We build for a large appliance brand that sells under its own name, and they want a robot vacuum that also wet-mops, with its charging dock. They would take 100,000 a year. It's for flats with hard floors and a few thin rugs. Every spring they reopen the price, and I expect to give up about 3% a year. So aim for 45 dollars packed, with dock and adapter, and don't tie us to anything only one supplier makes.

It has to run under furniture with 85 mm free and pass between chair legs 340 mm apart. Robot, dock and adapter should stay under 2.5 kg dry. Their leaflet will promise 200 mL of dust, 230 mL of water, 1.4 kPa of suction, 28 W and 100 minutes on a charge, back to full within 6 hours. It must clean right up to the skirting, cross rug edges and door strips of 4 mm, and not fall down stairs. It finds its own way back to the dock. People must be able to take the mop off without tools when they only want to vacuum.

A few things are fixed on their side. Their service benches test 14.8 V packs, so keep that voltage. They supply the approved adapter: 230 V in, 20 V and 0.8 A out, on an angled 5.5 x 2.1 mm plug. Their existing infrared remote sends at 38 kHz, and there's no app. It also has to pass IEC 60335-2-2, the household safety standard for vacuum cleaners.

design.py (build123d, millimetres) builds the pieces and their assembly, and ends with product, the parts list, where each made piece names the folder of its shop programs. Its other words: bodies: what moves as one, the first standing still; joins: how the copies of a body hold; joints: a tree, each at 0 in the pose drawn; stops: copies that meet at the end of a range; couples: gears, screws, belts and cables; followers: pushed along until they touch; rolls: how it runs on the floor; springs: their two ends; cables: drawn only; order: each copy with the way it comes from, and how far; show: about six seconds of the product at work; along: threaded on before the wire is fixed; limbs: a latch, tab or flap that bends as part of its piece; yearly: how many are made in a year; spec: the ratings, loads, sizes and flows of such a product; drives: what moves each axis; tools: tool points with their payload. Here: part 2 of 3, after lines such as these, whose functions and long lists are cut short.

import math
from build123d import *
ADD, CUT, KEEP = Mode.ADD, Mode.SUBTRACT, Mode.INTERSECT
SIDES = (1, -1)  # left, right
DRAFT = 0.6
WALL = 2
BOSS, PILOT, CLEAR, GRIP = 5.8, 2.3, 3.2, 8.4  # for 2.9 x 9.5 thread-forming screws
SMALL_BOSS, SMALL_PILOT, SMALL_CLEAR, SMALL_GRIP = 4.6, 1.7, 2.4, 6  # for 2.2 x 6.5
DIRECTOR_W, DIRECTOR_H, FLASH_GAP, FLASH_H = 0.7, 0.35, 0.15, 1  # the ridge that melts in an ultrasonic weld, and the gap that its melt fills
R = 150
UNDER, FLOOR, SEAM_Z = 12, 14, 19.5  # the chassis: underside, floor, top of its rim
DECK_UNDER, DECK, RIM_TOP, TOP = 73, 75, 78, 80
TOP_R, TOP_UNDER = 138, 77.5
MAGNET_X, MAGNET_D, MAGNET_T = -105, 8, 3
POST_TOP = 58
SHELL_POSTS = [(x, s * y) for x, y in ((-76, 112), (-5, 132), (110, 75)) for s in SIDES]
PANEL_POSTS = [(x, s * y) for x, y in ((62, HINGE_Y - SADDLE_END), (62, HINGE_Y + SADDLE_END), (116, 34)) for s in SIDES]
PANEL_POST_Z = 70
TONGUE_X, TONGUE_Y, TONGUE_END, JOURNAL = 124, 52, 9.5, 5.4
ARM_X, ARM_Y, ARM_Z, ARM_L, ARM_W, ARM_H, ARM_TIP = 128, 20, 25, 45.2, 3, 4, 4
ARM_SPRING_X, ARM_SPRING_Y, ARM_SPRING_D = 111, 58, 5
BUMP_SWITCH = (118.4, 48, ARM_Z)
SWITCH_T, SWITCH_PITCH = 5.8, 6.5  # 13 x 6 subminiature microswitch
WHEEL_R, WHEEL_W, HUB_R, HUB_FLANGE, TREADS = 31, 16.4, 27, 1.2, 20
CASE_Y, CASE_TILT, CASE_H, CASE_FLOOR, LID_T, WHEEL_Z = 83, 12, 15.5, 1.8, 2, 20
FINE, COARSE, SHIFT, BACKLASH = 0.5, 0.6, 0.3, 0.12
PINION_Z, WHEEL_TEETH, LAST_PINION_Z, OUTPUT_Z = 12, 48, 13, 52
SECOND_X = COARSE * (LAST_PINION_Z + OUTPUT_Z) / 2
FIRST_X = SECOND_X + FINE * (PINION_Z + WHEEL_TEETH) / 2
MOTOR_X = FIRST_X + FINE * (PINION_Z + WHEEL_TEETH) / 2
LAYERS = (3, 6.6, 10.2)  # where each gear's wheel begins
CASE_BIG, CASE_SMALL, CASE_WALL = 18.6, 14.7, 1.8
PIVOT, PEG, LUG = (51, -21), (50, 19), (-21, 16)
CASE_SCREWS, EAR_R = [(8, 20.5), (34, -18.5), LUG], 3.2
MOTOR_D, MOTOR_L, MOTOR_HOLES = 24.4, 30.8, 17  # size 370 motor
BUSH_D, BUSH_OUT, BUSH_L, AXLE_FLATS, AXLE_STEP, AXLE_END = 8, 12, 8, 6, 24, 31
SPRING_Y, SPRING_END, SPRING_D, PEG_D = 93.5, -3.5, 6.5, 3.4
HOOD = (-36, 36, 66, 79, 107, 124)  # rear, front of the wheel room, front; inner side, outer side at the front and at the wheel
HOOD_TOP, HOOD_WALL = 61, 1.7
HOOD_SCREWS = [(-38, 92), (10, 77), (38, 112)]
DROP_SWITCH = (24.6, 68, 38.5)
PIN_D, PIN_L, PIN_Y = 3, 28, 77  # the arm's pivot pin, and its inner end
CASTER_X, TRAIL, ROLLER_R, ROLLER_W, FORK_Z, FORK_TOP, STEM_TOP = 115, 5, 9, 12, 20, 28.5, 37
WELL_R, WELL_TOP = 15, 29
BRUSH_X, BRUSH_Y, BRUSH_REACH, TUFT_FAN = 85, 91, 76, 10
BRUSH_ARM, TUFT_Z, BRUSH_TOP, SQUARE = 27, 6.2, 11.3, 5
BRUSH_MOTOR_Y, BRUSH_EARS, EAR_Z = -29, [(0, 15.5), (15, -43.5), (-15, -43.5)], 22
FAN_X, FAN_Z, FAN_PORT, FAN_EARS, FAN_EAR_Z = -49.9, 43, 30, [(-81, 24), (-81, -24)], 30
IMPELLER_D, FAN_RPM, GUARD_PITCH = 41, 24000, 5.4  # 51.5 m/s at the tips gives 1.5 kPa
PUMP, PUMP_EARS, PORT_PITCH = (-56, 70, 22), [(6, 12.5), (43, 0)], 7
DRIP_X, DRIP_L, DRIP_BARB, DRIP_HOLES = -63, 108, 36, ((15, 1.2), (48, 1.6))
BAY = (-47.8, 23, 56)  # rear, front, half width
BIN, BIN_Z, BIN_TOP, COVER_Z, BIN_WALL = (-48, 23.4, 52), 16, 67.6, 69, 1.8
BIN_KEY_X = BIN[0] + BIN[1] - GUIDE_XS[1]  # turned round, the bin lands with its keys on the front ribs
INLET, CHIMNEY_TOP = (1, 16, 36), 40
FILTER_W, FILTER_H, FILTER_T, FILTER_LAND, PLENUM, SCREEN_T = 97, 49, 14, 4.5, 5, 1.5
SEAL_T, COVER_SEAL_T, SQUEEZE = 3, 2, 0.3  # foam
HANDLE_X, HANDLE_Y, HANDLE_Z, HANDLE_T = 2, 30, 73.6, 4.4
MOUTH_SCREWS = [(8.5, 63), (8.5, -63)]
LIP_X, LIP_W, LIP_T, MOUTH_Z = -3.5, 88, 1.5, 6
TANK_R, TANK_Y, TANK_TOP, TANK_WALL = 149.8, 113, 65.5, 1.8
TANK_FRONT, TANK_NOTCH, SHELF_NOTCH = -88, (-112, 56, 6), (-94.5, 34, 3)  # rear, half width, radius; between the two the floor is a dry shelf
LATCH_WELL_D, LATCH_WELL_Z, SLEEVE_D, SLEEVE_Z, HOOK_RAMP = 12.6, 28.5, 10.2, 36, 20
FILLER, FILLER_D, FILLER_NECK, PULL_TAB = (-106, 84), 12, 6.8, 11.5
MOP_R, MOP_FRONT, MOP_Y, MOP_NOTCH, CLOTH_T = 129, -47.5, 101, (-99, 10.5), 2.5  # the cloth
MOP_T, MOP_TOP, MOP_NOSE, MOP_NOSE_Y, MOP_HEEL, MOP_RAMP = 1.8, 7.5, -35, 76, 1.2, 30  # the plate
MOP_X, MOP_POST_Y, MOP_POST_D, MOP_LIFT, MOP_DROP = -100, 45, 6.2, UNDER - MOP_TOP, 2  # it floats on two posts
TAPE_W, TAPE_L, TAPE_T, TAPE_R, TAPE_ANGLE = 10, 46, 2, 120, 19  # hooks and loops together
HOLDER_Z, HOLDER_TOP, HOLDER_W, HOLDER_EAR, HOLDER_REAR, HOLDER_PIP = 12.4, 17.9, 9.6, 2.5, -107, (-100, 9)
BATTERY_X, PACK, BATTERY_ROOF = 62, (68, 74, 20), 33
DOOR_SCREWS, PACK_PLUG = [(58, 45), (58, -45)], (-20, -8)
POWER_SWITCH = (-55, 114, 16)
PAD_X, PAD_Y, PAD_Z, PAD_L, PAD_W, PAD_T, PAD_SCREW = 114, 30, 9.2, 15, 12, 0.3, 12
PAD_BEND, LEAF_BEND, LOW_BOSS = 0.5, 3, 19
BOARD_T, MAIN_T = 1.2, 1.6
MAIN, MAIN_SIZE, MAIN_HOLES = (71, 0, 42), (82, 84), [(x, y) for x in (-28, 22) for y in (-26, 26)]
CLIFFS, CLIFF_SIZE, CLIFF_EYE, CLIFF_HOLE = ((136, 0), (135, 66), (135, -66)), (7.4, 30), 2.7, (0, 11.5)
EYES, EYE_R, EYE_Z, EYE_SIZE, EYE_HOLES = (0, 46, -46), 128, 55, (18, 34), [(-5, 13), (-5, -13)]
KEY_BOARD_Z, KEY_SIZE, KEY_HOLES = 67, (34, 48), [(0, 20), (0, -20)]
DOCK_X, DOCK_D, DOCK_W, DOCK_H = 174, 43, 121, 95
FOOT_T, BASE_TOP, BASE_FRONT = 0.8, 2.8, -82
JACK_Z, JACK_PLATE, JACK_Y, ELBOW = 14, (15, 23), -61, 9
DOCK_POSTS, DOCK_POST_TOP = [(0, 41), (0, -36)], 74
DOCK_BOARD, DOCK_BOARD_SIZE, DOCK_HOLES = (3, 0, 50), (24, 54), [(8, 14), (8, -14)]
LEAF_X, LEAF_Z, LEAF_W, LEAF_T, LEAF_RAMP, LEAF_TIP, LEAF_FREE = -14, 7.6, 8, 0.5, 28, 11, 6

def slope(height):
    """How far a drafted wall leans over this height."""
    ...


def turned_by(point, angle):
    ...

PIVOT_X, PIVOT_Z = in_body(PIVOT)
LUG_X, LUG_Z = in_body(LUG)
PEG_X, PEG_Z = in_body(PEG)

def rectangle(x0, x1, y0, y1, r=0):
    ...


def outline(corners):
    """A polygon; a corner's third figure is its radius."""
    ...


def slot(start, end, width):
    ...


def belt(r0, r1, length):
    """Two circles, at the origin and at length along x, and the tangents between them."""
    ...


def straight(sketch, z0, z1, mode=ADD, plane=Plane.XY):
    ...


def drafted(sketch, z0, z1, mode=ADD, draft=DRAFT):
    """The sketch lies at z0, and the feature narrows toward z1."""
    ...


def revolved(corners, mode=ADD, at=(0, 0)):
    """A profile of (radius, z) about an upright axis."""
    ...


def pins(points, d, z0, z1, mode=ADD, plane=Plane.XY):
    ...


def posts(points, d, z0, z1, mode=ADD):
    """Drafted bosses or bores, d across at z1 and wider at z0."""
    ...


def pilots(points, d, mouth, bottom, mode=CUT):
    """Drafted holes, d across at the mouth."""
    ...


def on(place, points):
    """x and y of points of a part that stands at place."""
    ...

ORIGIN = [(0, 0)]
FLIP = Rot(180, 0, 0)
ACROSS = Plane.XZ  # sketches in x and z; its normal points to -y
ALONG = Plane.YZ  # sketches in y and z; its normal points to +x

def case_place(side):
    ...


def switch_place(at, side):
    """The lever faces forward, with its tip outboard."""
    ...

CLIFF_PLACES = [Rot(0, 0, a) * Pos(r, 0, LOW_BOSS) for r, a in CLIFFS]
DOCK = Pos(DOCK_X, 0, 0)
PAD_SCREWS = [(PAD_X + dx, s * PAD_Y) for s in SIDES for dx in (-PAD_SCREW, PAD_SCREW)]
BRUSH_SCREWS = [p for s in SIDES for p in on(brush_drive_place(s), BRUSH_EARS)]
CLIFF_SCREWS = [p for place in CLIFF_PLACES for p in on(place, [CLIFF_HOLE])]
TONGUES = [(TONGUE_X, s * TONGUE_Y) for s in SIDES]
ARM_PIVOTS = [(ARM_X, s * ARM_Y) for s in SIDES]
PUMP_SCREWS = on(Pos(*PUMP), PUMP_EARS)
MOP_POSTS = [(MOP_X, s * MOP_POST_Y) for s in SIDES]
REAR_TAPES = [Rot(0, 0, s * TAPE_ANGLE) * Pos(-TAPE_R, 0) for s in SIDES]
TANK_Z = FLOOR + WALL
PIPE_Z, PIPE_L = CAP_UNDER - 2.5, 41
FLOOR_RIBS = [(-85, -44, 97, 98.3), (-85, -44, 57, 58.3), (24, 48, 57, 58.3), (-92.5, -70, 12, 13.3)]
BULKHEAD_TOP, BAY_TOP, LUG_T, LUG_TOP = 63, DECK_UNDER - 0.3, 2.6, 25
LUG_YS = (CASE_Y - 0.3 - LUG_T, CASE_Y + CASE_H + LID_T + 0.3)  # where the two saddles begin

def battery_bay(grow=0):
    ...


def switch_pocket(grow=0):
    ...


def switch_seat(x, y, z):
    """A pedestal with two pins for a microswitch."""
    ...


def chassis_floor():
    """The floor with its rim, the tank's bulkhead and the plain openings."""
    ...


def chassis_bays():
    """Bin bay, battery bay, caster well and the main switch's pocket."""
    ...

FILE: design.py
def chassis_seats():
    """What stands on the left half of the floor, and mirrored on the right."""
    y, z = ARM_SPRING_Y, ARM_Z + 4
    with BuildPart() as seats:
        drafted(rectangle(ARM_SPRING_X - WALL, ARM_SPRING_X + 3, y - 4.4, y + 4.4, 1), FLOOR, z)  # the bumper spring's cradle
        drafted(rectangle(ARM_SPRING_X - 0.05, ARM_SPRING_X + 6, y - 2.8, y + 2.8), z, FLOOR, CUT)
        drafted(rectangle(ARM_SPRING_X - 1, ARM_SPRING_X + 3, y - 0.7, y + 0.7), FLOOR, ARM_Z - ARM_SPRING_D / 2)
        for y0, y1 in ((PIN_Y - 1.8, LUG_YS[0] + LUG_T), (LUG_YS[1], LUG_YS[1] + LUG_T)):
            drafted(rectangle(PIVOT_X - 4, PIVOT_X + 4, y0, y1), FLOOR, LUG_TOP)
        r = PIN_D / 2 + 0.04  # the pin lies in two open saddles and slips under a bridge; the wheel cover holds it down and in
        pins([(PIVOT_X, PIVOT_Z)], 2 * r, -R, 0.1 - PIN_Y, CUT, ACROSS)
        drafted(rectangle(PIVOT_X - r - 0.06, PIVOT_X + r + 0.06, LUG_YS[0] - 0.15, HOOD[4]), LUG_TOP, PIVOT_Z, CUT)
        drafted(rectangle(BUMP_SWITCH[0] + 1, TONGUE_X - 2, TONGUE_Y - 1.6, TONGUE_Y + 1), FLOOR, SEAM_Z + 1)  # web from the bump switch's seat to the tongue's boss
        switch_seat(*DROP_SWITCH)
        switch_seat(*BUMP_SWITCH)
        straight(rectangle(BAY[0] + 4, BAY[1] - 4, 46, 47.4), FLOOR, BIN_Z)
        for x0, x1, y0, y1 in FLOOR_RIBS:
            drafted(rectangle(x0, x1, y0, y1), FLOOR, FLOOR + 4)
        shoulder, top = ARM_Z - ARM_H / 2, ARM_Z + ARM_H / 2 + 0.3
        revolved([(PILOT / 2, FLOOR), (3.8, FLOOR), (3.7, shoulder), (JOURNAL / 2, shoulder), (JOURNAL / 2 - 0.05, top), (PILOT / 2, top)], at=ARM_PIVOTS[0])
    return seats.part


def bridge_window(side):
    """Through here the mould forms the underside of the pivot pin's bridge."""
    r = PIN_D / 2 + 0.16
    return rectangle(PIVOT_X - r, PIVOT_X + r, side * (PIN_Y - 0.22), side * (LUG_YS[0] + 0.2))


def drip_outline(width):
    return slot((0, 4 - DRIP_L / 2), (0, DRIP_L / 2 - 4), width)


def make_chassis():
    below = ((TONGUES, TONGUE_END + WALL), (DOOR_SCREWS + MOUTH_SCREWS, UNDER))  # screws that go in from below
    with BuildPart() as chassis:
        add(chassis_floor())
        add(chassis_bays())
        seats = chassis_seats()
        add([seats, seats.mirror(Plane.XZ)])
        straight(Pos(DRIP_X, 0) * (drip_outline(9.6) - drip_outline(7 + 2 * FLASH_GAP) - rectangle(0, 6, -4, 4)), FLOOR, FLOOR + FLASH_H)  # locates the drip bar for welding, and is open at its gate
        with BuildPart():
            for place in CLIFF_PLACES:  # a tube each for emitter and receiver
                drafted(place * Pos(0, 0, -LOW_BOSS) * slot((0, -CLIFF_EYE), (0, CLIFF_EYE), 6.8), FLOOR, LOW_BOSS)
            posts(SHELL_POSTS, 9.4, FLOOR, POST_TOP)
            pins(TONGUES, JOURNAL, TONGUE_END, UNDER)
            for points, z in below:
                posts(points, BOSS, FLOOR, z + GRIP + 1.4)
            for points, d, z in ((BRUSH_SCREWS + PUMP_SCREWS, BOSS, EAR_Z), (FAN_EARS, BOSS, FAN_EAR_Z), (PAD_SCREWS + CLIFF_SCREWS, SMALL_BOSS, LOW_BOSS)):
                posts(points, d, FLOOR, z)
        with BuildPart(mode=CUT):
            drafted(battery_bay(), UNDER, BATTERY_ROOF)
            drafted(switch_pocket(), UNDER, POWER_SWITCH[2])
            for s in SIDES:
                drafted(bridge_window(s), UNDER, PIVOT_Z)
            revolved([(0, UNDER), (WELL_R, UNDER), (WELL_R - 0.2, WELL_TOP), (3.8, WELL_TOP), (3.8, FORK_TOP), (2.17, FORK_TOP), (2.08, STEM_TOP), (0, STEM_TOP)], at=(CASTER_X, 0))
            posts([p for place in CLIFF_PLACES for p in on(place, [(0, s * CLIFF_EYE) for s in SIDES])], 4.2, LOW_BOSS, UNDER)
            posts(SHELL_POSTS, 6.2, UNDER, POST_TOP - WALL)
            pins(SHELL_POSTS, CLEAR, POST_TOP - WALL, POST_TOP)
            for points, z in below:
                pins(points, PILOT, TONGUE_END, z + GRIP)
            pins(BRUSH_SCREWS + PUMP_SCREWS, PILOT, EAR_Z - GRIP, EAR_Z)
            pins(FAN_EARS, PILOT, FAN_EAR_Z - GRIP - 2, FAN_EAR_Z)
            pins(PAD_SCREWS + CLIFF_SCREWS, SMALL_PILOT, UNDER, LOW_BOSS)
    return chassis.part


def make_battery_door():
    with BuildPart() as door:
        straight(battery_bay(1.5), UNDER - WALL, UNDER)
        straight(slot(*DOOR_SCREWS, 10), UNDER - WALL, UNDER)
        pins(DOOR_SCREWS, CLEAR, UNDER - WALL, UNDER, CUT)
        for s in SIDES:  # the pack lies on these ribs, whose ends locate the door
            straight(rectangle(BATTERY_X - PACK[0] / 2 - 0.5, BATTERY_X + PACK[0] / 2 + 0.5, s * 24, s * 25.2), UNDER, UNDER + 0.8)
    return door.part


def make_suction_mouth():
    x0, x1, half = INLET
    with BuildPart() as mouth:
        drafted(rectangle(LIP_X - 2.6, x1 + 5.5, -LIP_W / 2 - 5, LIP_W / 2 + 5, 3), UNDER, UNDER - WALL)
        straight(slot(*MOUTH_SCREWS, 11), UNDER - WALL, UNDER)
        drafted(rectangle(LIP_X - 2.5, x0 - 0.6, -LIP_W / 2 - 2, LIP_W / 2 + 2, 1), UNDER - WALL, MOUTH_Z)
        for s in SIDES:  # cheeks that gather the air
            drafted(outline([(x0 - 1, s * (half + 1)), (x1 + 4, s * (half + 8)), (x1 + 4, s * (half + 9.6)), (x0 - 1, s * (half + 2.6))]), UNDER - WALL, MOUTH_Z)
        straight(rectangle(x0, x1, -half, half, 4), UNDER - WALL, UNDER, CUT)
        drafted(rectangle(LIP_X - 0.9, LIP_X + 0.9, -LIP_W / 2 - 0.3, LIP_W / 2 + 0.3), UNDER, MOUTH_Z, CUT)
        straight(rectangle(LIP_X - 0.9, LIP_X + 0.9, -LIP_W / 2 - 3.3, LIP_W / 2 + 3.3), UNDER - 1, UNDER, CUT)
        pins(MOUTH_SCREWS, CLEAR, UNDER - WALL, UNDER, CUT)
    return mouth.part


def make_mouth_lip():
    """Hangs by its shoulders, 0.7 off the floor."""
    half = [(LIP_W / 2, 0.7, 1), (LIP_W / 2, UNDER - 1), (LIP_W / 2 + 3, UNDER - 1), (LIP_W / 2 + 3, UNDER)]
    with BuildPart() as lip:
        straight(outline(half + [(-c[0], *c[1:]) for c in half[::-1]]), 0, LIP_T)
    return lip.part


def hat_section():
    """The charging pad's middle line."""
    x, top = PAD_L / 2 - PAD_T / 2, LOW_BOSS - PAD_Z + PAD_T / 2
    half = [(x, PAD_T / 2), (x, top), (PAD_SCREW + 3, top)]
    return [(-x, z) for x, z in half[::-1]] + half


def strip_section(points, thickness, radius):
    """A bent strip seen from its edge, along its middle line."""
    with BuildSketch() as sketch:
        with BuildLine():
            FilletPolyline(*points, radius=radius + thickness / 2)
        trace(line_width=thickness)
    return sketch.sketch


def make_charging_pad():
    with BuildPart() as pad:
        straight(strip_section(hat_section(), PAD_T, PAD_BEND), -PAD_W / 2, PAD_W / 2, plane=ACROSS)
        pins([(s * PAD_SCREW, 0) for s in SIDES], SMALL_CLEAR, 0, TOP, CUT)
    return pad.part


def make_bumper_arm():
    """Turns about z and reaches along +y."""
    with BuildPart() as arm:
        straight(rectangle(-ARM_W / 2, ARM_W / 2, 0, ARM_L), -ARM_H / 2, ARM_H / 2)
        for y in (0, ARM_L):
            pins([(0, y)], 2 * ARM_TIP + (1 if y == 0 else 0), -ARM_H / 2, ARM_H / 2)
            pins([(0, y)], JOURNAL + 0.2 if y == 0 else 4, -ARM_H / 2, ARM_H / 2, CUT)
        pins([(ARM_SPRING_Y - ARM_Y, 0)], 3.2, -ARM_W / 2 - 3, 0, plane=ALONG)
    return arm.part


def coil(outer, wire, length):
    """The room that the coils take as fitted"""
    with BuildPart() as spring:
        pins(ORIGIN, outer, 0, length)
        pins(ORIGIN, outer - 2 * wire, 0, length, CUT)
    return spring.part


# outside diameter, wire, fitted length, free length, active coils
ARM_SPRING = (ARM_SPRING_D, 0.4, ARM_X - ARM_W / 2 - ARM_SPRING_X, 20, 12)
LATCH_SPRING = (9, 0.5, SLEEVE_Z - LATCH_WELL_Z, 12.5, 3)
MOP_SPRING = (8, 0.45, round(HOLDER_Z - CLOTH_T - MOP_T, 2), 12, 3)
WHEEL_SPRING = (SPRING_D, 0.6, round(PEG_X - PEG_D / 2 - SPRING_END, 2), 23, 25)  # both lengths leave out the bar and the peg, which lie inside its hooks
TOUCH_SPRING = (9, 0.4, TOP - WALL - KEY_BOARD_Z)


def make_bumper_spring():
    return coil(*ARM_SPRING[:3])


def make_latch_spring():
    return coil(*LATCH_SPRING[:3])


def make_mop_spring():
    return coil(*MOP_SPRING[:3])


def make_suspension_spring():
    return coil(*WHEEL_SPRING[:3])


# Wheel modules

def teeth(module, count, shift=0.0, phase=0.0):
    """Involute teeth of 20 degrees, one of them at phase."""
    pitch, angle = module * count / 2, math.radians(20)
    base, tip, root = pitch * math.cos(angle), pitch + module * (1 + shift), pitch - module * (1.25 - shift)
    thick = module * (math.pi / 2 + 2 * shift * math.tan(angle)) - BACKLASH / 2
    low = max(base, root)

    def half(r):
        a = math.acos(min(1, base / r))
        return math.degrees(thick / 2 / pitch + math.tan(angle) - angle - math.tan(a) + a)

    radii, step = (low, (low + tip) / 2, tip), 360 / count
    with BuildLine() as tooth:
        for s in SIDES:
            ThreePointArc(*[turned_by((r, 0), s * half(r)) for r in radii])
            if low > root:
                Line(turned_by((root, 0), s * half(low)), turned_by((low, 0), s * half(low)))
        Line(turned_by((tip, 0), -half(tip)), turned_by((tip, 0), half(tip)))
        Line(turned_by((root, 0), half(low)), turned_by((root, 0), step - half(low)))
    return Face(Wire([edge.rotate(Axis.Z, phase + k * step) for k in range(count) for edge in tooth.edges()]))


def pinion_teeth(module, count):
    return teeth(module, count, SHIFT, 180 + 180 / count)


PINION_W, GEAR_W, OUTPUT_W = 4.2, 3, 4.8


def make_motor_pinion():
    with BuildPart() as pinion:
        straight(pinion_teeth(FINE, PINION_Z), 0, PINION_W)
        revolved([(0, 0), (1.25, 0), (0.975, 0.3), (0.975, PINION_W), (0, PINION_W)], CUT)
    return pinion.part


def cluster_gear(module, count, top):
    with BuildPart() as gear:
        straight(teeth(FINE, WHEEL_TEETH, -SHIFT), 0, GEAR_W)
        revolved([(5, GEAR_W), (5.3, 1.8), (9.3, 1.8), (9.6, GEAR_W)], CUT)
        straight(pinion_teeth(module, count), GEAR_W, top)
        pins(ORIGIN, 2.15, 0, top, CUT)
    return gear.part


def make_first_gear():
    return cluster_gear(FINE, PINION_Z, LAYERS[2] - 0.2 - LAYERS[0])


def make_second_gear():
    return cluster_gear(COARSE, LAST_PINION_Z, CASE_H - 0.3 - LAYERS[1])


def flats(play=0):
    with BuildSketch() as sketch:
        Circle((BUSH_D - 0.2 + play) / 2)
        Rectangle(2 * BUSH_D, AXLE_FLATS + play, mode=KEEP)
    return sketch.sketch


def make_output_gear():
    z, journal = LAYERS[2], (BUSH_D - 0.12) / 2
    with BuildPart() as gear:
        straight(teeth(COARSE, OUTPUT_Z, -SHIFT), z, z + OUTPUT_W)
        revolved([(6, z + OUTPUT_W), (6.2, z + 2.4), (12.4, z + 2.4), (12.6, z + OUTPUT_W)], CUT)
        revolved([(0, z - 5), (journal - 0.3, z - 5), (journal, z - 4.7), (journal, z + OUTPUT_W), (5, z + OUTPUT_W), (5, CASE_H - 0.1), (journal, CASE_H - 0.1), (journal, AXLE_STEP), (0, AXLE_STEP)])
        straight(flats(), AXLE_STEP, AXLE_END)
        posts(ORIGIN, 4.2, z - 5, AXLE_STEP - 2, CUT)
        pins(ORIGIN, PILOT, AXLE_STEP - 2, AXLE_END, CUT)
    return gear.part


def case_ears(side):
    """Webs from the case to the pivot, the spring's peg and the screws."""
    with BuildSketch() as sketch:
        for (x, y), root, width in ((PIVOT, (MOTOR_X - 3, -8), 7), (PEG, (PEG[0], 8), 2 * EAR_R), (LUG, (-8, 6), 4), *((p, (p[0], p[1] / 2), 2 * EAR_R) for p in CASE_SCREWS[:2])):
            add(slot((root[0], -side * root[1]), (x, -side * y), width))
        with Locations(handed([LUG], side)):
            Circle(EAR_R)
    return sketch.sketch


def handed(points, side):
    return [(x, -side * y) for x, y in points]


def gear_case(side):
    with BuildPart() as case:
        straight(case_ears(side), 0, CASE_FLOOR)
        drafted(belt(CASE_BIG, CASE_SMALL, MOTOR_X), 0, CASE_H)
        for p, d in ((PIVOT, 6.4), *((p, SMALL_BOSS) for p in CASE_SCREWS)):
            posts(handed([p], side), d, CASE_FLOOR, CASE_H)
            drafted(slot(*handed([(p[0] / 2 if p == LUG else p[0], p[1] / 2), p], side), 1.5), CASE_FLOOR, CASE_H)
        posts(handed([PEG], side), PEG_D - 0.16, CASE_FLOOR, CASE_H + LID_T)
        grow = slope(CASE_H) - CASE_WALL
        drafted(belt(CASE_BIG + grow, CASE_SMALL + grow, MOTOR_X), CASE_H, CASE_FLOOR, CUT)
        posts(ORIGIN, BUSH_D + 3.2, CASE_FLOOR, LAYERS[2] - 0.2)
        posts(ORIGIN, BUSH_D + 0.02, LAYERS[2] - 0.2, CASE_FLOOR, CUT)
        posts([(SECOND_X, 0)], 4.4, CASE_FLOOR, LAYERS[1] - 0.2)
        pins([(SECOND_X, 0)], 1.97, 1.6, LAYERS[1], CUT)
        pins([(FIRST_X, 0)], 4.6, -1.5, LAYERS[0] - 0.2)
        pins([(FIRST_X, 0)], 1.97, -0.3, LAYERS[0], CUT)
        pins([(MOTOR_X, 0)], 6.5, 0, CASE_FLOOR, CUT)
        pins([(MOTOR_X, s * MOTOR_HOLES / 2) for s in SIDES], CLEAR, 0, CASE_FLOOR, CUT)
        posts(handed([PIVOT], side), 3.15, CASE_H, 0, CUT)
        pilots(handed(CASE_SCREWS, side), SMALL_PILOT, CASE_H, CASE_FLOOR)
    return case.part


def gear_case_lid(side):
    top = CASE_H + LID_T
    with BuildPart() as lid:
        straight(case_ears(side), CASE_H, top)
        straight(belt(CASE_BIG - 0.15, CASE_SMALL - 0.15, MOTOR_X), CASE_H, top)
        inner = (CASE_BIG - CASE_WALL, CASE_SMALL - CASE_WALL)
        straight((belt(*inner, MOTOR_X) - belt(inner[0] - 1.1, inner[1] - 1.1, MOTOR_X)) & rectangle(12, R, -R, R), CASE_H - 1.5, CASE_H)  # lapped edge
        posts(ORIGIN, BUSH_OUT + 3.4, top, CASE_H + BUSH_L + 0.1)
        seat, land = BUSH_OUT / 2 - 0.03, CASE_H + BUSH_L - 2.4  # six ribs in the taper and a straight land grip the bush
        with BuildPart(mode=CUT):
            revolved([(0, CASE_H), (seat + 0.25, CASE_H), (seat, land), (seat, TOP), (0, TOP)])
            for k in range(6):
                straight(Rot(0, 0, 60 * k) * rectangle(seat - 0.01, BUSH_OUT, -0.3, 0.3), CASE_H + 0.6, land, CUT)
        posts([(FIRST_X, 0)], 5, CASE_H, LAYERS[2])
        drafted(slot((FIRST_X - 0.2, 0), (FIRST_X + 0.2, 0), 2.2), LAYERS[2], 16, CUT)  # slotted, for the scatter of the pins' distance
        pins([(SECOND_X, 0)], 4.6, top, top + 1.5)
        pins([(SECOND_X, 0)], 2.12, CASE_H, 17.9, CUT)
        pins(handed([PIVOT], side), 3.2, CASE_H, top, CUT)
        pins(handed([PEG], side), PEG_D, CASE_H, top, CUT)
        pins(handed(CASE_SCREWS, side), SMALL_CLEAR, CASE_H, top, CUT)
    return lid.part


def hood_outline(side, inset=0):
    rear, middle, front, inner, narrow, wide = HOOD
    corners = [(rear + inset, inner + inset), (front - inset, inner + inset), (front - inset, narrow - inset), (middle - inset, narrow - inset), (middle - inset, wide - inset), (rear + inset, wide - inset)]
    return outline([(x, side * y, 3 - inset if k != 3 else 1 + inset) for k, (x, y) in enumerate(corners)])


MOTOR_NOTCH = (27, 63, 56)
HOOD_ROOF = HOOD_TOP - HOOD_WALL


def wheel_arch(side, inset):
    """The bulge of the cover over the tyre."""
    r, y0, y1 = WHEEL_R + 3.8 - inset, CASE_Y + WHEEL_Z - 3.6 + inset, HOOD[5] - 0.8 - inset
    profile = outline([(0, side * (y0 - 1.5)), (r, side * y0), (r, side * (y1 - 0.3)), (0, side * (y1 + 1.2))])
    with BuildPart() as arch:
        revolve(Pos(0, 0, WHEEL_R) * profile, Axis((0, 0, WHEEL_R), (0, 1, 0)))
        straight(rectangle(-R, R, -R, R), HOOD_ROOF - (0.5 if inset else 0), TOP, KEEP)
    return arch.part


def wheel_cover(side):
    screws = [(x, side * y) for x, y in HOOD_SCREWS]
    with BuildPart() as cover:
        drafted(hood_outline(side), FLOOR, HOOD_TOP)
        add(wheel_arch(side, 0))
        posts(screws, BOSS, FLOOR, FLOOR + GRIP + 1.4)
        drafted(hood_outline(side, HOOD_WALL), FLOOR, HOOD_ROOF, CUT)
        add(wheel_arch(side, HOOD_WALL), mode=CUT)
        pins(screws, PILOT, FLOOR, FLOOR + GRIP, CUT)
        drafted(rectangle(*MOTOR_NOTCH[:2], side * (HOOD[3] - 2), side * (HOOD[3] + 4)), FLOOR, MOTOR_NOTCH[2], CUT)
        drafted(rectangle(HOOD[0] + 1, LUG_X + 4, side * (CASE_Y - 0.2), side * (CASE_Y + CASE_FLOOR + 0.2)), HOOD_ROOF, LUG_Z + EAR_R)  # upper stop
        drafted(rectangle(PIVOT_X - 1.1, PIVOT_X + 1.1, side * (LUG_YS[1] + 0.2), side * (HOOD[4] - 1)), HOOD_ROOF, PIVOT_Z + PIN_D / 2 + 0.1)  # keeps the pivot pin in its outer saddle
        y = side * SPRING_Y
        straight(rectangle(28, PEG_X + 5, side * (CASE_Y - 0.8), side * (CASE_Y + CASE_H + LID_T + 0.8), 1), HOOD_ROOF, HOOD_TOP, CUT)
        straight(rectangle(SPRING_END, 30, y - 3.8, y + 3.8), HOOD_ROOF, HOOD_TOP, CUT)
        straight(rectangle(SPRING_END - 6, SPRING_END - 2.6, y - 2, y + 2), HOOD_ROOF, HOOD_TOP, CUT)  # the spring hooks on the bar that this leaves
    return cover.part


def make_left_gear_case():
    return gear_case(1)


def make_right_gear_case():
    return gear_case(-1)


def make_left_case_lid():
    return gear_case_lid(1)


def make_right_case_lid():
    return gear_case_lid(-1)


def make_left_wheel_cover():
    return wheel_cover(1)


def make_right_wheel_cover():
    return wheel_cover(-1)


def tyre_keys(play=0):
    with BuildSketch() as sketch:
        with PolarLocations(HUB_R, 2, 90):
            Circle(1.1 + play)
    return sketch.sketch


def make_wheel_hub():
    """z = 0 is the inner face. The tyre lies between two flanges."""
    seat, end, w, rim = AXLE_STEP - WHEEL_Z, AXLE_END - WHEEL_Z + 0.1, WHEEL_W, HUB_R + HUB_FLANGE
    with BuildPart() as hub:
        revolved([(HUB_R - 1.5, 0), (rim, 0), (rim, HUB_FLANGE - 0.15), (HUB_R, HUB_FLANGE), (HUB_R, w - HUB_FLANGE), (rim, w - HUB_FLANGE + 0.15), (rim, w), (4.2, w), (4, end + WALL), (0, end + WALL),
                  (0, seat), (5.7, seat), (5.9, w - WALL), (HUB_R - 1.7, w - WALL)])
        straight(tyre_keys(), HUB_FLANGE / 2, w - HUB_FLANGE / 2)
        for k in range(5):
            drafted(Rot(0, 0, 72 * k) * rectangle(5.2, HUB_R - 1, -0.7, 0.7), w - WALL, seat + 2)
        drafted(flats(0.22), seat, end, CUT)
        pins(ORIGIN, CLEAR, end, w, CUT)
    return hub.part


TYRE_W = WHEEL_W - 2 * HUB_FLANGE


def make_tyre():
    w = TYRE_W
    with BuildPart() as tyre:
        revolved([(HUB_R - 0.7, 0), (WHEEL_R, 0), (WHEEL_R, w), (HUB_R - 0.5, w)])  # 2% under the rim's size
        straight(tyre_keys(-0.03), 0, w, CUT)
        for row in (0, 1):
            with BuildSketch() as grooves:
                with PolarLocations(WHEEL_R, TREADS, row * 180 / TREADS):
                    Rectangle(2.8, 3.2)
            straight(grooves.sketch, row * w / 2, (row + 1) * w / 2, CUT)
    return tyre.part


# Caster

CHEEK, AXLE_BORE = ROLLER_W / 2 + 0.3, 2.2


def make_caster_fork():
    with BuildPart() as fork:
        pins(ORIGIN, 2 * WELL_R - 2, FORK_Z, FORK_Z + WALL)
        posts(ORIGIN, 7.6, FORK_Z + WALL, FORK_TOP)
        with BuildPart():
            for s in SIDES:
                drafted(rectangle(-WELL_R, WELL_R, s * CHEEK, s * (CHEEK + 2.7)), FORK_Z, 0)
            straight(outline([(-TRAIL - 5, FORK_Z), (-TRAIL - 3.5, ROLLER_R - 3.5, 3), (-TRAIL + 5, ROLLER_R - 3.5, 3), (10, FORK_Z - 5), (10.1, FORK_Z)]), -R, R, KEEP, ACROSS)
        drafted(rectangle(7.6, 9.6, -CHEEK - 1, CHEEK + 1), FORK_Z, FORK_Z - 5)
        pins(ORIGIN, 3.94, FORK_Z, FORK_TOP, CUT)
        pins([(-TRAIL, ROLLER_R)], AXLE_BORE, -WELL_R, WELL_R, CUT, ACROSS)
    return fork.part


def make_caster_roller():
    w = ROLLER_W / 2
    with BuildPart() as roller:
        with BuildSketch(Plane.XZ):
            with BuildLine():
                ThreePointArc((ROLLER_R - 1, -w), (ROLLER_R, 0), (ROLLER_R - 1, w))
                Polyline((ROLLER_R - 1, w), (6.7, w), (6.5, 0.8), (2.7, 0.8), (2.6, w), (1, w), (1, -w), (2.6, -w), (2.7, -0.8), (6.5, -0.8), (6.7, -w), (ROLLER_R - 1, -w))
            make_face()
        revolve(axis=Axis.Z)
    return roller.part


STEM_D, STEM_HEAD, STEM_L, GROOVE = 4, (7, 1.4), STEM_TOP - FORK_Z + 2.4, (3.2, STEM_TOP - FORK_Z + 0.2, 0.65)  # groove for DIN 6799 3.2


def stem_profile():
    r = STEM_D / 2
    return [(0, -STEM_HEAD[1]), (STEM_HEAD[0] / 2 - 0.3, -STEM_HEAD[1]), (STEM_HEAD[0] / 2, 0.3 - STEM_HEAD[1]), (STEM_HEAD[0] / 2, 0), (r, 0), (r, STEM_L - 0.4), (r - 0.4, STEM_L), (0, STEM_L)]


def make_caster_stem():
    d, z, w = GROOVE
    with BuildPart() as stem:
        revolved(stem_profile())
        revolved([(d / 2, z), (STEM_D, z), (STEM_D, z + w), (d / 2, z + w)], CUT)
    return stem.part


# Dust bin

def bin_outline(inset=0):
    """At the bin's top edge."""
    return rectangle(BIN[0] + inset, BIN[1] - inset, inset - BIN[2], BIN[2] - inset, 5.5 - inset)


def chimney(grow):
    return rectangle(INLET[0] - grow, INLET[1] + grow, -INLET[2] - grow, INLET[2] + grow, 4 + grow)


BIN_FLOOR, CATCH_Z, CATCH_X = BIN_Z + BIN_WALL, COVER_Z - 9, HANDLE_X - 12
FLAP_PEGS, PEG_STUD, FLAP_T, FLAP_EDGE = [(INLET[1] + 1.2, y) for y in (-24, 0, 24)], 1.8, 0.6, 1.5
# Filter and screen lean with the rear wall, so that their seal is squeezed evenly.
FILTER_X = BIN[0] + BIN_WALL + slope(BIN_TOP - BIN_FLOOR) + SEAL_T * (1 - SQUEEZE)
FILTER_PLACE = Pos(FILTER_X, 0, BIN_FLOOR) * Rot(0, -DRAFT, 0) * Pos(0, 0, FILTER_H / 2) * Location(ALONG)
SCREEN_FACE = FILTER_X + FILTER_T + SCREEN_T + 0.05


def dust_bin(head_d, head_height):
    with BuildPart() as box:
        drafted(bin_outline(), BIN_TOP, BIN_Z)
        chamfer(box.faces().sort_by(Axis.Z)[0].edges(), 0.8)  # leads the bin past the fan's seal
        drafted(bin_outline(BIN_WALL), BIN_TOP, BIN_FLOOR, CUT)
        drafted(chimney(1.7) + rectangle(INLET[1], INLET[1] + 2.7, -30, 30), BIN_FLOOR, CHIMNEY_TOP)
        drafted(chimney(0), BIN_Z, CHIMNEY_TOP, CUT)
        pins(FLAP_PEGS, PEG_STUD, CHIMNEY_TOP, CHIMNEY_TOP + FLAP_EDGE)
        pins(FLAP_PEGS, head_d, CHIMNEY_TOP + FLAP_EDGE, CHIMNEY_TOP + FLAP_EDGE + head_height)
        straight(rectangle(SCREEN_FACE, SCREEN_FACE + 1.3, 2 - BIN[2], BIN[2] - 2), BIN_FLOOR, BIN_FLOOR + 2.5)  # holds the screen's foot
        for s in SIDES:
            drafted(rectangle(SCREEN_FACE, SCREEN_FACE + 2.5, s * (BIN[2] - 6), s * (BIN[2] - 0.7)), BIN_FLOOR, BIN_TOP - 2.5)
            drafted(rectangle(SCREEN_FACE - 4, SCREEN_FACE + 1, s * (FILTER_W / 2 + 0.15), s * (BIN[2] - 0.7)), BIN_FLOOR, CHIMNEY_TOP)  # centres filter and screen
            drafted(rectangle(BIN_KEY_X - 1.1, BIN_KEY_X + 1.1, s * (BIN[2] - 1.5), s * (BIN[2] + 2.8)), BIN_TOP, BIN_Z + 2)  # key
            y = BIN[2] - 0.5
            straight(outline([(s * y, CATCH_Z), (s * (y + 1.2), CATCH_Z), (s * (y + 1.2), CATCH_Z + 0.5), (s * y, CATCH_Z + 3.2)]), CATCH_X - 4, CATCH_X + 4, plane=ALONG)  # catches for the cover
        pins([(0, FAN_Z)], FAN_PORT, BIN[0] - 1, BIN[0] + 3, CUT, ALONG)
    return box.part


def make_dust_bin():
    """Holds 200 mL. Its three pegs are heat-staked over the flap."""
    return dust_bin(3.3, 0.8)


def dust_bin_as_moulded():
    return dust_bin(PEG_STUD, 1.5 * PEG_STUD)


def make_bin_cover():
    top, x = COVER_Z + WALL, SCREEN_FACE - slope(COVER_Z - BIN_FLOOR)
    with BuildPart() as cover:
        straight(bin_outline(0.3), COVER_Z, top)
        straight(bin_outline(4) - bin_outline(5.2), COVER_Z - 1.6, COVER_Z)
        straight(outline([(x, COVER_Z), (x + slope(4), COVER_Z - 4), (x + 1.2, COVER_Z - 6), (x + 1.7, COVER_Z - 6), (x + 1.8, COVER_Z)]), -42, 42, plane=ACROSS)  # wedges the screen's top back
        for s in SIDES:
            y = BIN[2] + 0.05
            straight(rectangle(CATCH_X - 7.5, CATCH_X + 7.5, s * (y - 1), s * (y + 1.4)), COVER_Z, top)
            drafted(rectangle(CATCH_X - 7.5, CATCH_X + 7.5, s * y, s * (y + 1.4)), COVER_Z, CATCH_Z - 2.5)
            straight(rectangle(CATCH_X - 6.5, CATCH_X + 6.5, s * (y + 0.6), s * (BAY[2] - 0.2), 0.8), CATCH_Z - 2.5, CATCH_Z - 1)  # finger lip
            straight(rectangle(CATCH_X - 4.3, CATCH_X + 4.3, CATCH_Z - 0.05, COVER_Z - 2), -s * y, -s * (y + 2), CUT, ACROSS)
            for d in SIDES:  # the shut lid holds the bin on its seal by these
                drafted(rectangle(HANDLE_X + d * 5, HANDLE_X + d * 15, s * 39.3, s * 40.7), top, TOP_UNDER - 0.1)
            y = HANDLE_Y + 2.3
            drafted(rectangle(HANDLE_X - 3, HANDLE_X + 3, s * y, s * (y + 3.6)), top, HANDLE_Z + 2.6)
            pins([(HANDLE_X, HANDLE_Z)], 2, -s * (y - 1), -s * (y + 5), CUT, ACROSS)
    return cover.part


def make_bin_handle():
    """Lies folded back; its pivots are on the y axis."""
    with BuildPart() as handle:
        with BuildSketch() as bow:
            Circle(HANDLE_Y + 2)
            Circle(HANDLE_Y - 2, mode=CUT)
            add(rectangle(-R, 0, -R, R), mode=KEEP)
        straight(bow.sketch, -2.6, 0.4)
        for s in SIDES:
            pins(ORIGIN, HANDLE_T, -s * (HANDLE_Y - 2), -s * (HANDLE_Y + 2), plane=ACROSS)
        pins(ORIGIN, 2.2, -R, R, CUT, ACROSS)
    return handle.part


def make_bin_flap():
    with BuildPart() as flap:
        straight(rectangle(INLET[0] - 1.5, INLET[1] + 3.4, -INLET[2] - 1.5, INLET[2] + 1.5, 3), 0, FLAP_T)
        straight(rectangle(INLET[1] - 0.6, INLET[1] + 3.4, -30, 30), FLAP_T, FLAP_EDGE)
        pins(FLAP_PEGS, PEG_STUD + 0.1, 0, FLAP_EDGE, CUT)
    return flap.part


def make_filter_screen():
    with BuildPart() as screen:
        straight(rectangle(-FILTER_W / 2, FILTER_W / 2, -FILTER_H / 2, FILTER_H / 2, 0.6), 0, SCREEN_T)
        with BuildSketch() as slits:
            with GridLocations(3, 21.5, 29, 2):
                Rectangle(1.4, 19)
        straight(slits.sketch, 0, SCREEN_T, CUT)
    return screen.part


def make_inlet_seal():
    with BuildPart() as seal:
        straight(chimney(4) - chimney(0), 0, SEAL_T)
    return seal.part

def make_cover_seal():
    with BuildPart() as seal:
        straight(bin_outline(0.3) - bin_outline(3.8), 0, COVER_SEAL_T)
    return seal.part


def make_filter_seal():
    x, y = FILTER_W / 2 - 2.5, FILTER_H / 2 - 0.5
    with BuildPart() as seal:
        straight(rectangle(-x, x, -y, y, 2) - rectangle(4 - x, x - 4, 4 - y, y - 4, 1), 0, SEAL_T)
    return seal.part


def make_fan_seal():
    with BuildPart() as seal:
        pins(ORIGIN, FAN_PORT + 8, 0, SEAL_T)
        pins(ORIGIN, FAN_PORT, 0, SEAL_T, CUT)
    return seal.part


MOUNT_T = 1


def make_fan_mount():
    with BuildPart() as mount:
        pins(ORIGIN, 9.2, 0, MOUNT_T)
        pins(ORIGIN, 3, 0, MOUNT_T, CUT)
    return mount.part


# Water feed and mop

def make_filler_plug():
    with BuildPart() as plug:
        r, bead = FILLER_D / 2 + 0.25, -FILLER_NECK - 0.1  # the bead springs out under the neck, and the pinhole lets air in
        revolved([(0.65, 0), (9, 0), (9, -2), (r, -2), (r, bead), (r + 0.4, bead - 0.4), (r - 0.7, bead - 2), (r - 2.2, bead - 2), (r - 2.4, -2), (0.65, -2)])
        straight(slot((0, -5), (0, -PULL_TAB), 7), -1.2, 0)
    return plug.part


def make_spigot():
    """z = 0 bears on the bulkhead's front."""
    with BuildPart() as fitting:
        revolved([(0.55, 8), (1.6, 8), (1.75, 6.5), (1.85, 1.4), (4, 1.4), (4, 0), (2.45, 0), (2.45, -1.8), (2.2, -2.2), (2.05, -2.2), (1.95, -10), (1.8, -11.5), (0.75, -11.5)])
    return fitting.part


def drip_bar():
    with BuildPart() as bar:
        drafted(drip_outline(7), 0, 3.5)
        straight(drip_outline(4), 0, 2, CUT)
        revolved([(0, 3.5), (1.8, 3.5), (1.7, 8.5), (1.4, 10), (0, 10)], at=(0, DRIP_BARB))
        pins([(0, DRIP_BARB)], 1.5, 2, 10, CUT)
    return bar.part


def make_drip_bar():
    """As welded: the melt fills the gap to the chassis's rib."""
    with BuildPart() as bar:
        add(drip_bar())
        straight(drip_outline(7 + 2 * FLASH_GAP) - drip_outline(6), 0, FLASH_H - 0.1)
    return bar.part


def drip_bar_as_moulded():
    """An energy director runs round the middle of its land."""
    with BuildPart() as bar:
        add(drip_bar())
        drafted(drip_outline(5.5 + DIRECTOR_W) - drip_outline(5.5 - DIRECTOR_W), 0, -DIRECTOR_H, draft=40)
    return bar.part


def mop_outline(inset=0):
    """The plate: its nose narrows between the wheels, and its tail is notched for the rear roller."""
    half = [(-R, MOP_Y - inset), (MOP_FRONT + 1 - inset / 2, MOP_Y - inset, 4 - inset), (MOP_NOSE - inset, MOP_NOSE_Y - inset / 4, 8 - inset)]
    with BuildSketch() as sketch:
        Circle(MOP_R - inset)
        add(outline(half + [(c[0], -c[1], *c[2:]) for c in half[::-1]]), mode=KEEP)
        add(rectangle(-2 * R, MOP_NOTCH[0] + inset, -MOP_NOTCH[1] - inset, MOP_NOTCH[1] + inset, 3 + inset), mode=CUT)
    return sketch.sketch


def tape_outline(grow=0):
    return rectangle(-TAPE_W / 2 - grow, TAPE_W / 2 + grow, -TAPE_L / 2 - grow, TAPE_L / 2 + grow, 1 + grow)


MOP_POST_TOP = HOLDER_TOP + MOP_DROP


def make_mop_plate():
    """A ramp shields the cloth's front edge. The tapes lie in pockets, so that the plate backs the whole cloth."""
    top, pocket, tip = CLOTH_T + MOP_T, CLOTH_T + TAPE_T, MOP_TOP - 0.8
    heel, edge, behind = MOP_NOSE - (tip - MOP_HEEL) / math.tan(math.radians(MOP_RAMP)), MOP_FRONT + 0.3, MOP_FRONT - TAPE_W - 0.3
    with BuildPart() as plate:
        drafted(mop_outline(), MOP_TOP, MOP_HEEL)
        straight(outline([(-R, 0), (MOP_NOSE, 0), (MOP_NOSE, tip), (heel, MOP_HEEL), (edge + 0.1, MOP_HEEL), (edge, CLOTH_T), (-R, CLOTH_T)]), -R, R, CUT, ACROSS)
        with BuildPart(mode=CUT):
            drafted(mop_outline(1.6), MOP_TOP, MOP_HEEL)
            straight(outline([(-R, MOP_TOP), (MOP_NOSE - 2.2, MOP_TOP), (heel + 0.4, MOP_HEEL + 2.2), (edge + 1.7, MOP_HEEL + 2.2), (edge + 1.5, pocket + MOP_T),
                              (behind - 1.5, pocket + MOP_T), (behind - 1.7, top), (-R, top)]), -R, R, KEEP, ACROSS)
        for place in REAR_TAPES:
            straight(place * tape_outline(1.8), top, pocket + MOP_T)
            straight(place * tape_outline(0.3), CLOTH_T, pocket, CUT)
        straight(rectangle(behind, edge - 0.05, -2 * TAPE_L - 0.7, 2 * TAPE_L + 0.7, 1), CLOTH_T, pocket, CUT)
        for y in (s * y for y in (28, 62) for s in SIDES):
            straight(rectangle(-math.sqrt((TAPE_R - TAPE_W / 2 - 0.8) ** 2 - y**2) if abs(y) < MOP_POST_Y else 1 - math.sqrt(MOP_R**2 - y**2), behind - 1, y - 0.6, y + 0.6), top, pocket + MOP_T)
        posts(MOP_POSTS, MOP_POST_D, top, MOP_POST_TOP)
        pilots(MOP_POSTS, PILOT, MOP_POST_TOP, top)
        pins([(DRIP_X, s * y) for y, _ in DRIP_HOLES for s in SIDES], 6, CLOTH_T, top, CUT)
    return plate.part


def holder_ear(x, y):
    return rectangle(x - 3, x + 3, y - HOLDER_W / 2 - HOLDER_EAR, y + HOLDER_W / 2 + HOLDER_EAR, 1)


CATCH_ROOT = -4


def make_mop_holder():
    """Slides into the tank's shelf and clicks; in the robot the bulkhead traps it. Its eyes are loose, so that the plate can tilt."""
    under, over, nose = FLOOR - 0.1, TANK_Z + 0.1, TANK_FRONT + 1
    x, y = HOLDER_PIP
    with BuildPart() as holder:
        straight(rectangle(HOLDER_REAR - 3.5, MOP_X - 4.2, -MOP_POST_Y - HOLDER_W / 2 - 2, MOP_POST_Y + HOLDER_W / 2 + 2, 1), over, HOLDER_TOP)
        for _, side in MOP_POSTS:
            block = rectangle(HOLDER_REAR, nose, side - HOLDER_W / 2, side + HOLDER_W / 2, 1)
            drafted(block, over, HOLDER_Z)
            straight(block, over, HOLDER_TOP)
            straight(holder_ear(MOP_X, side), HOLDER_Z, under)
            straight(holder_ear(MOP_X + 7.5, side), over, HOLDER_TOP)
            drafted(rectangle(MOP_X + 5, nose - 1.7, side - HOLDER_W / 2 + 1.7, side + HOLDER_W / 2 - 1.7, 1), HOLDER_TOP, HOLDER_Z + 1.8, CUT)
        posts(MOP_POSTS, MOP_POST_D + 0.7, HOLDER_TOP, HOLDER_Z, CUT)
        straight(outline([(MOP_X - 5, CATCH_ROOT - 6), (x + 2.5, CATCH_ROOT - 6, 3), (x + 2.5, y + 3, 1), (x - 2.5, y + 3, 1), (x - 2.5, CATCH_ROOT), (MOP_X - 5, CATCH_ROOT)]), over, HOLDER_TOP)  # springy catch
        revolved([(0, over), (1.6, over), (0.7, over - 0.9), (0, over - 0.9)], at=HOLDER_PIP)
    return holder.part


def make_mop_cloth():
    with BuildPart() as cloth:
        straight(mop_outline() & rectangle(-R, MOP_FRONT, -R, R), 0, CLOTH_T)
    return cloth.part


# Dock contact and boards

def leaf_section():
    """The middle line: from the tip, over the crest under the robot's pad, to the tail at the screw."""
    low, crest, middle = LEAF_T / 2, PAD_Z - LEAF_Z - LEAF_T / 2 + 0.03, PAD_X - DOCK_X - LEAF_X
    run, fall = turned_by((LEAF_TIP, 0), LEAF_RAMP)
    return [(middle - run, crest - fall), (middle, crest), (-10, low), (6, low)]


def make_dock_contact():
    with BuildPart() as leaf:
        straight(strip_section(leaf_section(), LEAF_T, LEAF_BEND), -LEAF_W / 2, LEAF_W / 2, plane=ACROSS)
        pins(ORIGIN, SMALL_CLEAR, -1, 1, CUT)
    return leaf.part


def bare_board(size, holes, thickness=BOARD_T):
    with BuildPart() as board:
        straight(rectangle(-size[0] / 2, size[0] / 2, -size[1] / 2, size[1] / 2, 1), 0, thickness)
        pins(holes, SMALL_CLEAR, 0, thickness, CUT)
    return board.part


def make_main_board():
    return bare_board(MAIN_SIZE, MAIN_HOLES, MAIN_T)


def make_key_board():
    return bare_board(KEY_SIZE, KEY_HOLES)


def make_cliff_board():
    return bare_board(CLIFF_SIZE, [CLIFF_HOLE])


def make_infrared_board():
    return bare_board(EYE_SIZE, EYE_HOLES)


def make_dock_board():
    return bare_board(DOCK_BOARD_SIZE, DOCK_HOLES, MAIN_T)


# Bought parts, to their catalogue sizes

def pan_screw(d, length, head, height, point):
    with BuildPart() as screw:
        revolved([(0, -length), (d * (0.25 if point > 1 else 0.38), -length), (d / 2, point - length), (d / 2, 0), (head / 2, 0), (head / 2, height, height * 0.55), (0, height)])
        for angle in (0, 90):
            straight(Rot(0, 0, angle) * rectangle(-0.45 * d, 0.45 * d, -0.12 * d, 0.12 * d), height * 0.35, height, CUT)
    return screw.part


def make_screw():
    return pan_screw(2.9, 9.5, 5.5, 2.4, 2.3)


def make_small_screw():
    return pan_screw(2.2, 6.5, 4.2, 1.8, 1.8)


def make_motor_screw():
    """With a dry locking patch. A longer one would touch the armature."""
    return pan_screw(3, 4, 5.6, 2.4, 0.36)


def make_flange_screw():
    with BuildPart() as screw:
        add(make_screw())
        pins(ORIGIN, 8, 0, 0.7)
    return screw.part


def dowel(d, length):
    with BuildPart() as pin:
        pins(ORIGIN, d, 0, length)
        chamfer(pin.edges().filter_by(GeomType.CIRCLE), d / 10)
    return pin.part


def grooved_pin(length, start, end):
    """2 mm, with three ridges that stand out to 2.15 between start and end."""
    with BuildPart() as pin:
        add(dowel(2, length))
        pins([turned_by((0.875, 0), a) for a in (0, 120, 240)], 0.4, start, end)
    return pin.part


def make_magnet():
    with BuildPart() as magnet:
        pins(ORIGIN, MAGNET_D, 0, MAGNET_T)
        chamfer(magnet.edges().filter_by(GeomType.CIRCLE), 0.2)
    return magnet.part


def make_bush():
    with BuildPart() as bush:
        pins(ORIGIN, BUSH_OUT, 0, BUSH_L)
        pins(ORIGIN, BUSH_D, 0, BUSH_L, CUT)
        chamfer(bush.edges().filter_by(GeomType.CIRCLE), 0.3)
    return bush.part


def make_clip():
    with BuildPart() as clip:
        pins(ORIGIN, 7, 0, 0.6)
        pins(ORIGIN, GROOVE[0], 0, 0.6, CUT)
        straight(rectangle(0, 4, -1.35, 1.35), 0, 0.6, CUT)
    return clip.part


MOTOR_SOCKET = (0, 11.6, -MOTOR_L - 3.6)


def make_wheel_motor():
    """The face is at z = 0; the Hall encoder's board sits on the tail."""
    with BuildPart() as motor:
        revolved([(1.03, 1.2), (3.2, 1.2), (3.2, 0), (MOTOR_D / 2, 0, 1), (MOTOR_D / 2, -MOTOR_L), (11, -MOTOR_L), (11, -MOTOR_L - 1.6), (1.03, -MOTOR_L - 1.6)])
        pins(ORIGIN, 17.6, -26, -4, CUT)
        pins([(0, s * MOTOR_HOLES / 2) for s in SIDES], 3, -3, 0, CUT)
        straight(rectangle(-6, 6, 7.6, MOTOR_SOCKET[1]), -MOTOR_L - 5.6, -MOTOR_L - 1.6)
    return motor.part


def make_wheel_rotor():
    with BuildPart() as rotor:
        pins(ORIGIN, 2, -MOTOR_L - 5, 7)
        pins(ORIGIN, 17, -25.9, -4.1)  # armature
        pins(ORIGIN, 13, -MOTOR_L - 5, -MOTOR_L - 2.2)  # magnet disc
    return rotor.part


BRUSH_MOTOR_TOP = 29


def make_brush_gearmotor():
    with BuildPart() as drive:
        straight(Rot(0, 0, -90) * belt(11.5, 17, -BRUSH_MOTOR_Y), 0, 10)
        for x, y in BRUSH_EARS:
            straight(slot((x, y), (x / 2, y / 2 if x == 0 else (y + BRUSH_MOTOR_Y) / 2), 6), EAR_Z - FLOOR, EAR_Z - FLOOR + WALL)
        pins(BRUSH_EARS, CLEAR, 0, 12, CUT)
        revolved([(0, 10), (16, 10), (16, BRUSH_MOTOR_TOP, 1), (4, BRUSH_MOTOR_TOP), (4, BRUSH_MOTOR_TOP + 1.5), (0, BRUSH_MOTOR_TOP + 1.5)], at=(0, BRUSH_MOTOR_Y))
        for s in SIDES:
            straight(rectangle(s * 9, s * 11, BRUSH_MOTOR_Y - 0.3, BRUSH_MOTOR_Y + 0.3), BRUSH_MOTOR_TOP, BRUSH_MOTOR_TOP + 3)
        pins(ORIGIN, 12, -2, 0)
        pins(ORIGIN, 8.1, -2, 8, CUT)
        pins(ORIGIN, 16, 3, 6, CUT)
    return drive.part


def make_brush_shaft():
    with BuildPart() as shaft:
        pins(ORIGIN, 8, BRUSH_TOP - FLOOR, 7.8)
        pins(ORIGIN, 15.6, 3.1, 5.9)
        straight(rectangle(-SQUARE / 2, SQUARE / 2, -SQUARE / 2, SQUARE / 2), BRUSH_TOP - FLOOR - 4.2, BRUSH_TOP - FLOOR)
        pins(ORIGIN, SMALL_PILOT, BRUSH_TOP - FLOOR - 4.2, 0, CUT)
    return shaft.part


def make_fan_housing():
    """The inlet's face is at z = 0; x points up in the robot, and the outlet to its right."""
    ear = FAN_EAR_Z + MOUNT_T - FAN_Z
    with BuildPart() as fan:
        revolved([(0, 0), (FAN_PORT / 2 + 4, 0), (FAN_PORT / 2 + 4, 2), (24, 2, 1.5), (24, 19, 1.5), (15, 19), (15, 40, 1), (0, 40)])
        straight(rectangle(-24, -7, -40, 0), 2, 19)
        for x, y in FAN_EARS:
            straight(slot((y, FAN_X - x), (y / 4, FAN_X - x), 9), ear, ear + WALL, plane=ALONG)
            pins([(y, FAN_X - x)], CLEAR, ear, ear + WALL, CUT, ALONG)
        pins(ORIGIN, 45, 3.5, 17.5, CUT)
        straight(rectangle(-22.5, -8.5, -40, 0), 3.5, 17.5, CUT)
        pins(ORIGIN, FAN_PORT - 2, 0, 4, CUT)
        for k in range(4):  # finger guard
            straight(Pos((k - 1.5) * GUARD_PITCH, 0) * rectangle(-0.5, 0.5, -FAN_PORT / 2, FAN_PORT / 2), 0, 3)
        pins(ORIGIN, 3.06, 17, 36, CUT)
        pins(ORIGIN, 20, 22, 33, CUT)
    return fan.part


def make_fan_impeller():
    with BuildPart() as impeller:
        pins(ORIGIN, IMPELLER_D, 15, 16.5)
        pins(ORIGIN, 3, 10, 35.8)
        pins(ORIGIN, 19.4, 22.1, 32.9)
        for k in range(9):
            straight(Rot(0, 0, 40 * k) * slot((11, 0), turned_by((IMPELLER_D / 2 - 0.55, 0), 30), 1), 4.5, 15)
    return impeller.part


def make_water_pump():
    """The ports point to -x."""
    with BuildPart() as pump:
        straight(rectangle(-7.5, 7.5, -7.5, 7.5, 2), 0, 16, plane=ALONG)
        straight(rectangle(-7.5, 7.5, -6, 6, 4), 16, 38, plane=ALONG)
        pins([(s * PORT_PITCH / 2, 0) for s in SIDES], 3, -5, 0, plane=ALONG)
        for x, y in PUMP_EARS:
            straight(slot((x, y), (min(x, 36), y / 4), 6), EAR_Z - PUMP[2], EAR_Z - PUMP[2] + WALL)
        pins(PUMP_EARS, CLEAR, -5, 5, CUT)
    return pump.part


def make_outlet_valve():
    """z = 0 bears on the tank."""
    barb = -TANK_WALL - 0.1
    with BuildPart() as valve:
        revolved([(2.5, 1), (5.5, 1), (5.5, 0), (4.2, 0), (4.2, barb), (4.7, barb), (3.6, -3.8), (2.6, -6.5), (1.9, -6.5), (1.9, 0.3)])
    return valve.part


def make_battery_pack():
    """Its keyed three-pin plug lies on top, in the window of the bay's roof."""
    with BuildPart() as pack:
        straight(rectangle(-PACK[1] / 2, PACK[1] / 2, 0, PACK[2], 8), -PACK[0] / 2, PACK[0] / 2, plane=ALONG)
        straight(rectangle(*PACK_PLUG, -4.5, 4.5), PACK[2], PACK[2] + 5)
    return pack.part


def make_hepa_filter():
    """On the clean side its frame stands proud of the pleats, so that all of them drain to the fan's port."""
    with BuildPart() as element:
        straight(rectangle(-FILTER_W / 2, FILTER_W / 2, -FILTER_H / 2, FILTER_H / 2, 0.6), 0, FILTER_T)
        with BuildSketch() as gaps:  # the pleats stand as open leaves
            with GridLocations(3, 1, 28, 1):
                Rectangle(1.8, FILTER_H - 2 * FILTER_LAND)
        straight(gaps.sketch, 0, FILTER_T, CUT)
        straight(rectangle(6.5 - FILTER_W / 2, FILTER_W / 2 - 6.5, FILTER_LAND - FILTER_H / 2, FILTER_H / 2 - FILTER_LAND), 0, PLENUM, CUT)
    return element.part


def make_microswitch():
    with BuildPart() as case:
        straight(rectangle(-6.4, 6.4, -1.5, 5), -SWITCH_T / 2, SWITCH_T / 2)
        pins([(s * SWITCH_PITCH / 2, 0) for s in SIDES], 2, -SWITCH_T, SWITCH_T, CUT)
        pins([LEVER_HINGE], 1.3, -1.7, 1.7, CUT)
        for x in (-5.08, 0, 5.08):
            straight(rectangle(x - 0.25, x + 0.25, -5, -1.5), -0.6, 0.6)
    return case.part


LEVER_HINGE, LEVER_LIFT = (-5.4, 4.85), 12.5


def make_switch_lever():
    with BuildPart() as lever:
        straight(Pos(*LEVER_HINGE) * Rot(0, 0, LEVER_LIFT) * rectangle(0, 10.8, 0.28, 0.58), -1.6, 1.6)
        pins([LEVER_HINGE], 1.2, -1.6, 1.6)
    return lever.part


def make_main_switch():
    with BuildPart() as switch:
        straight(rectangle(-9.5, 9.5, -6.35, 6.35), -11, 0)
        straight(rectangle(-10.5, 10.5, -7.5, 7.5, 1), 0, 2)
        straight(outline([(-8, 2), (8, 2), (8, 5), (0, 3.1), (-8, 3)]), -5, 5, plane=ACROSS)
        for s in SIDES:
            straight(rectangle(s * 3.1, s * 3.9, -2.4, 2.4), -17, -11)
    return switch.part


def make_hook_tape():
    with BuildPart() as tape:
        straight(tape_outline(), 0, TAPE_T)
    return tape.part


def make_dock_foot():
    with BuildPart() as foot:
        pins(ORIGIN, 10, 0, FOOT_T)
    return foot.part


def make_dc_socket():
    with BuildPart() as jack:
        revolved([(2.8, 2), (5, 2), (5, 0), (4, 0), (4, -8), (3.25, -8), (3.25, -13), (0, -13), (0, 0), (1, 0), (1, -7.5), (2.8, -7.5)])
    return jack.part


def make_socket_nut():
    with BuildPart() as nut:
        with BuildSketch():
            RegularPolygon(6.5, 6, major_radius=False, rotation=30)
            Circle(4, mode=CUT)
        extrude(amount=4)
    return nut.part


def make_light_pipe():
    """z = 0 bears under the cap; its foot stands over a lamp of the dock's board."""
    top = DOCK_H - 0.4 - PIPE_Z
    with BuildPart() as pipe:
        revolved([(0, top - PIPE_L), (1.5, top - PIPE_L), (1.5, -1), (2, -1), (2, 0), (1.5, 0), (1.5, top, 1), (0, top)])
    return pipe.part


def make_mains_adapter():
    with BuildPart() as adapter:
        Box(60, 40, 28, align=(Align.MIN, Align.CENTER, Align.MIN))
        fillet(adapter.edges(), 4)
        pins([(s * 9.5, 14) for s in SIDES], 4, 60, 78, plane=ALONG)
        pins([(0, 14)], 7, -10, 0, plane=ALONG)
    return adapter.part


# Places of the copies

def at(points, z, flipped=False):
    return [Pos(*p, z) * (FLIP if flipped else Pos()) for p in points]


CASES = [case_place(s) for s in SIDES]
MOTORS = [case_place(s) * Pos(MOTOR_X, 0, 0) * Rot(0, 0, 90 + s * 90) for s in SIDES]
WHEELS = [Pos(0, s * (CASE_Y + WHEEL_Z), WHEEL_R) * Rot(0, -CASE_TILT, 0) * Rot(-s * 90, 0, 0) for s in SIDES]
SWITCHES = [switch_place(p, s) for p in (DROP_SWITCH, BUMP_SWITCH) for s in SIDES]
BRUSHES = [Pos(BRUSH_X, s * BRUSH_Y) for s in SIDES]
FORWARD = Rot(0, 90, 0)  # lays z along +x
LEFTWARD = Rot(-90, 0, 0)  # lays z along +y
UPRIGHT = Location(ALONG)
JACK_PLACE = DOCK * Pos(0, JACK_Y + 1, JACK_Z) * Rot(90, 0, 0)
PLUG_PLACE = JACK_PLACE * Pos(0, 0, 2)
ADAPTER = Pos(DOCK_X + 130, -125, 0) * Rot(0, 0, -25)

# Screws by what they hold: 2.9 x 9.5, 2.2 x 6.5, and 2.9 x 9.5 with a flange
SCREWS = {
    "wheels": [place * Pos(0, 0, AXLE_END - WHEEL_Z + 0.1 + WALL) for place in WHEELS],
    "mouth": at(MOUTH_SCREWS, UNDER - WALL, True),
    "wheel covers": at([(x, s * y) for s in SIDES for x, y in HOOD_SCREWS], UNDER, True),
    "brush drives": at(BRUSH_SCREWS, EAR_Z + WALL),
    "pump": at(PUMP_SCREWS, EAR_Z + WALL),
    "fan": at(FAN_EARS, FAN_EAR_Z + MOUNT_T + WALL),
    "panel": at(PANEL_POSTS, PANEL_POST_Z - WALL, True),
    "shell": at(SHELL_POSTS, POST_TOP - WALL, True),
    "door": at(DOOR_SCREWS, UNDER - WALL, True),
    "dock": [DOCK * place for place in at(DOCK_POSTS, DOCK_POST_TOP - WALL, True)],
}
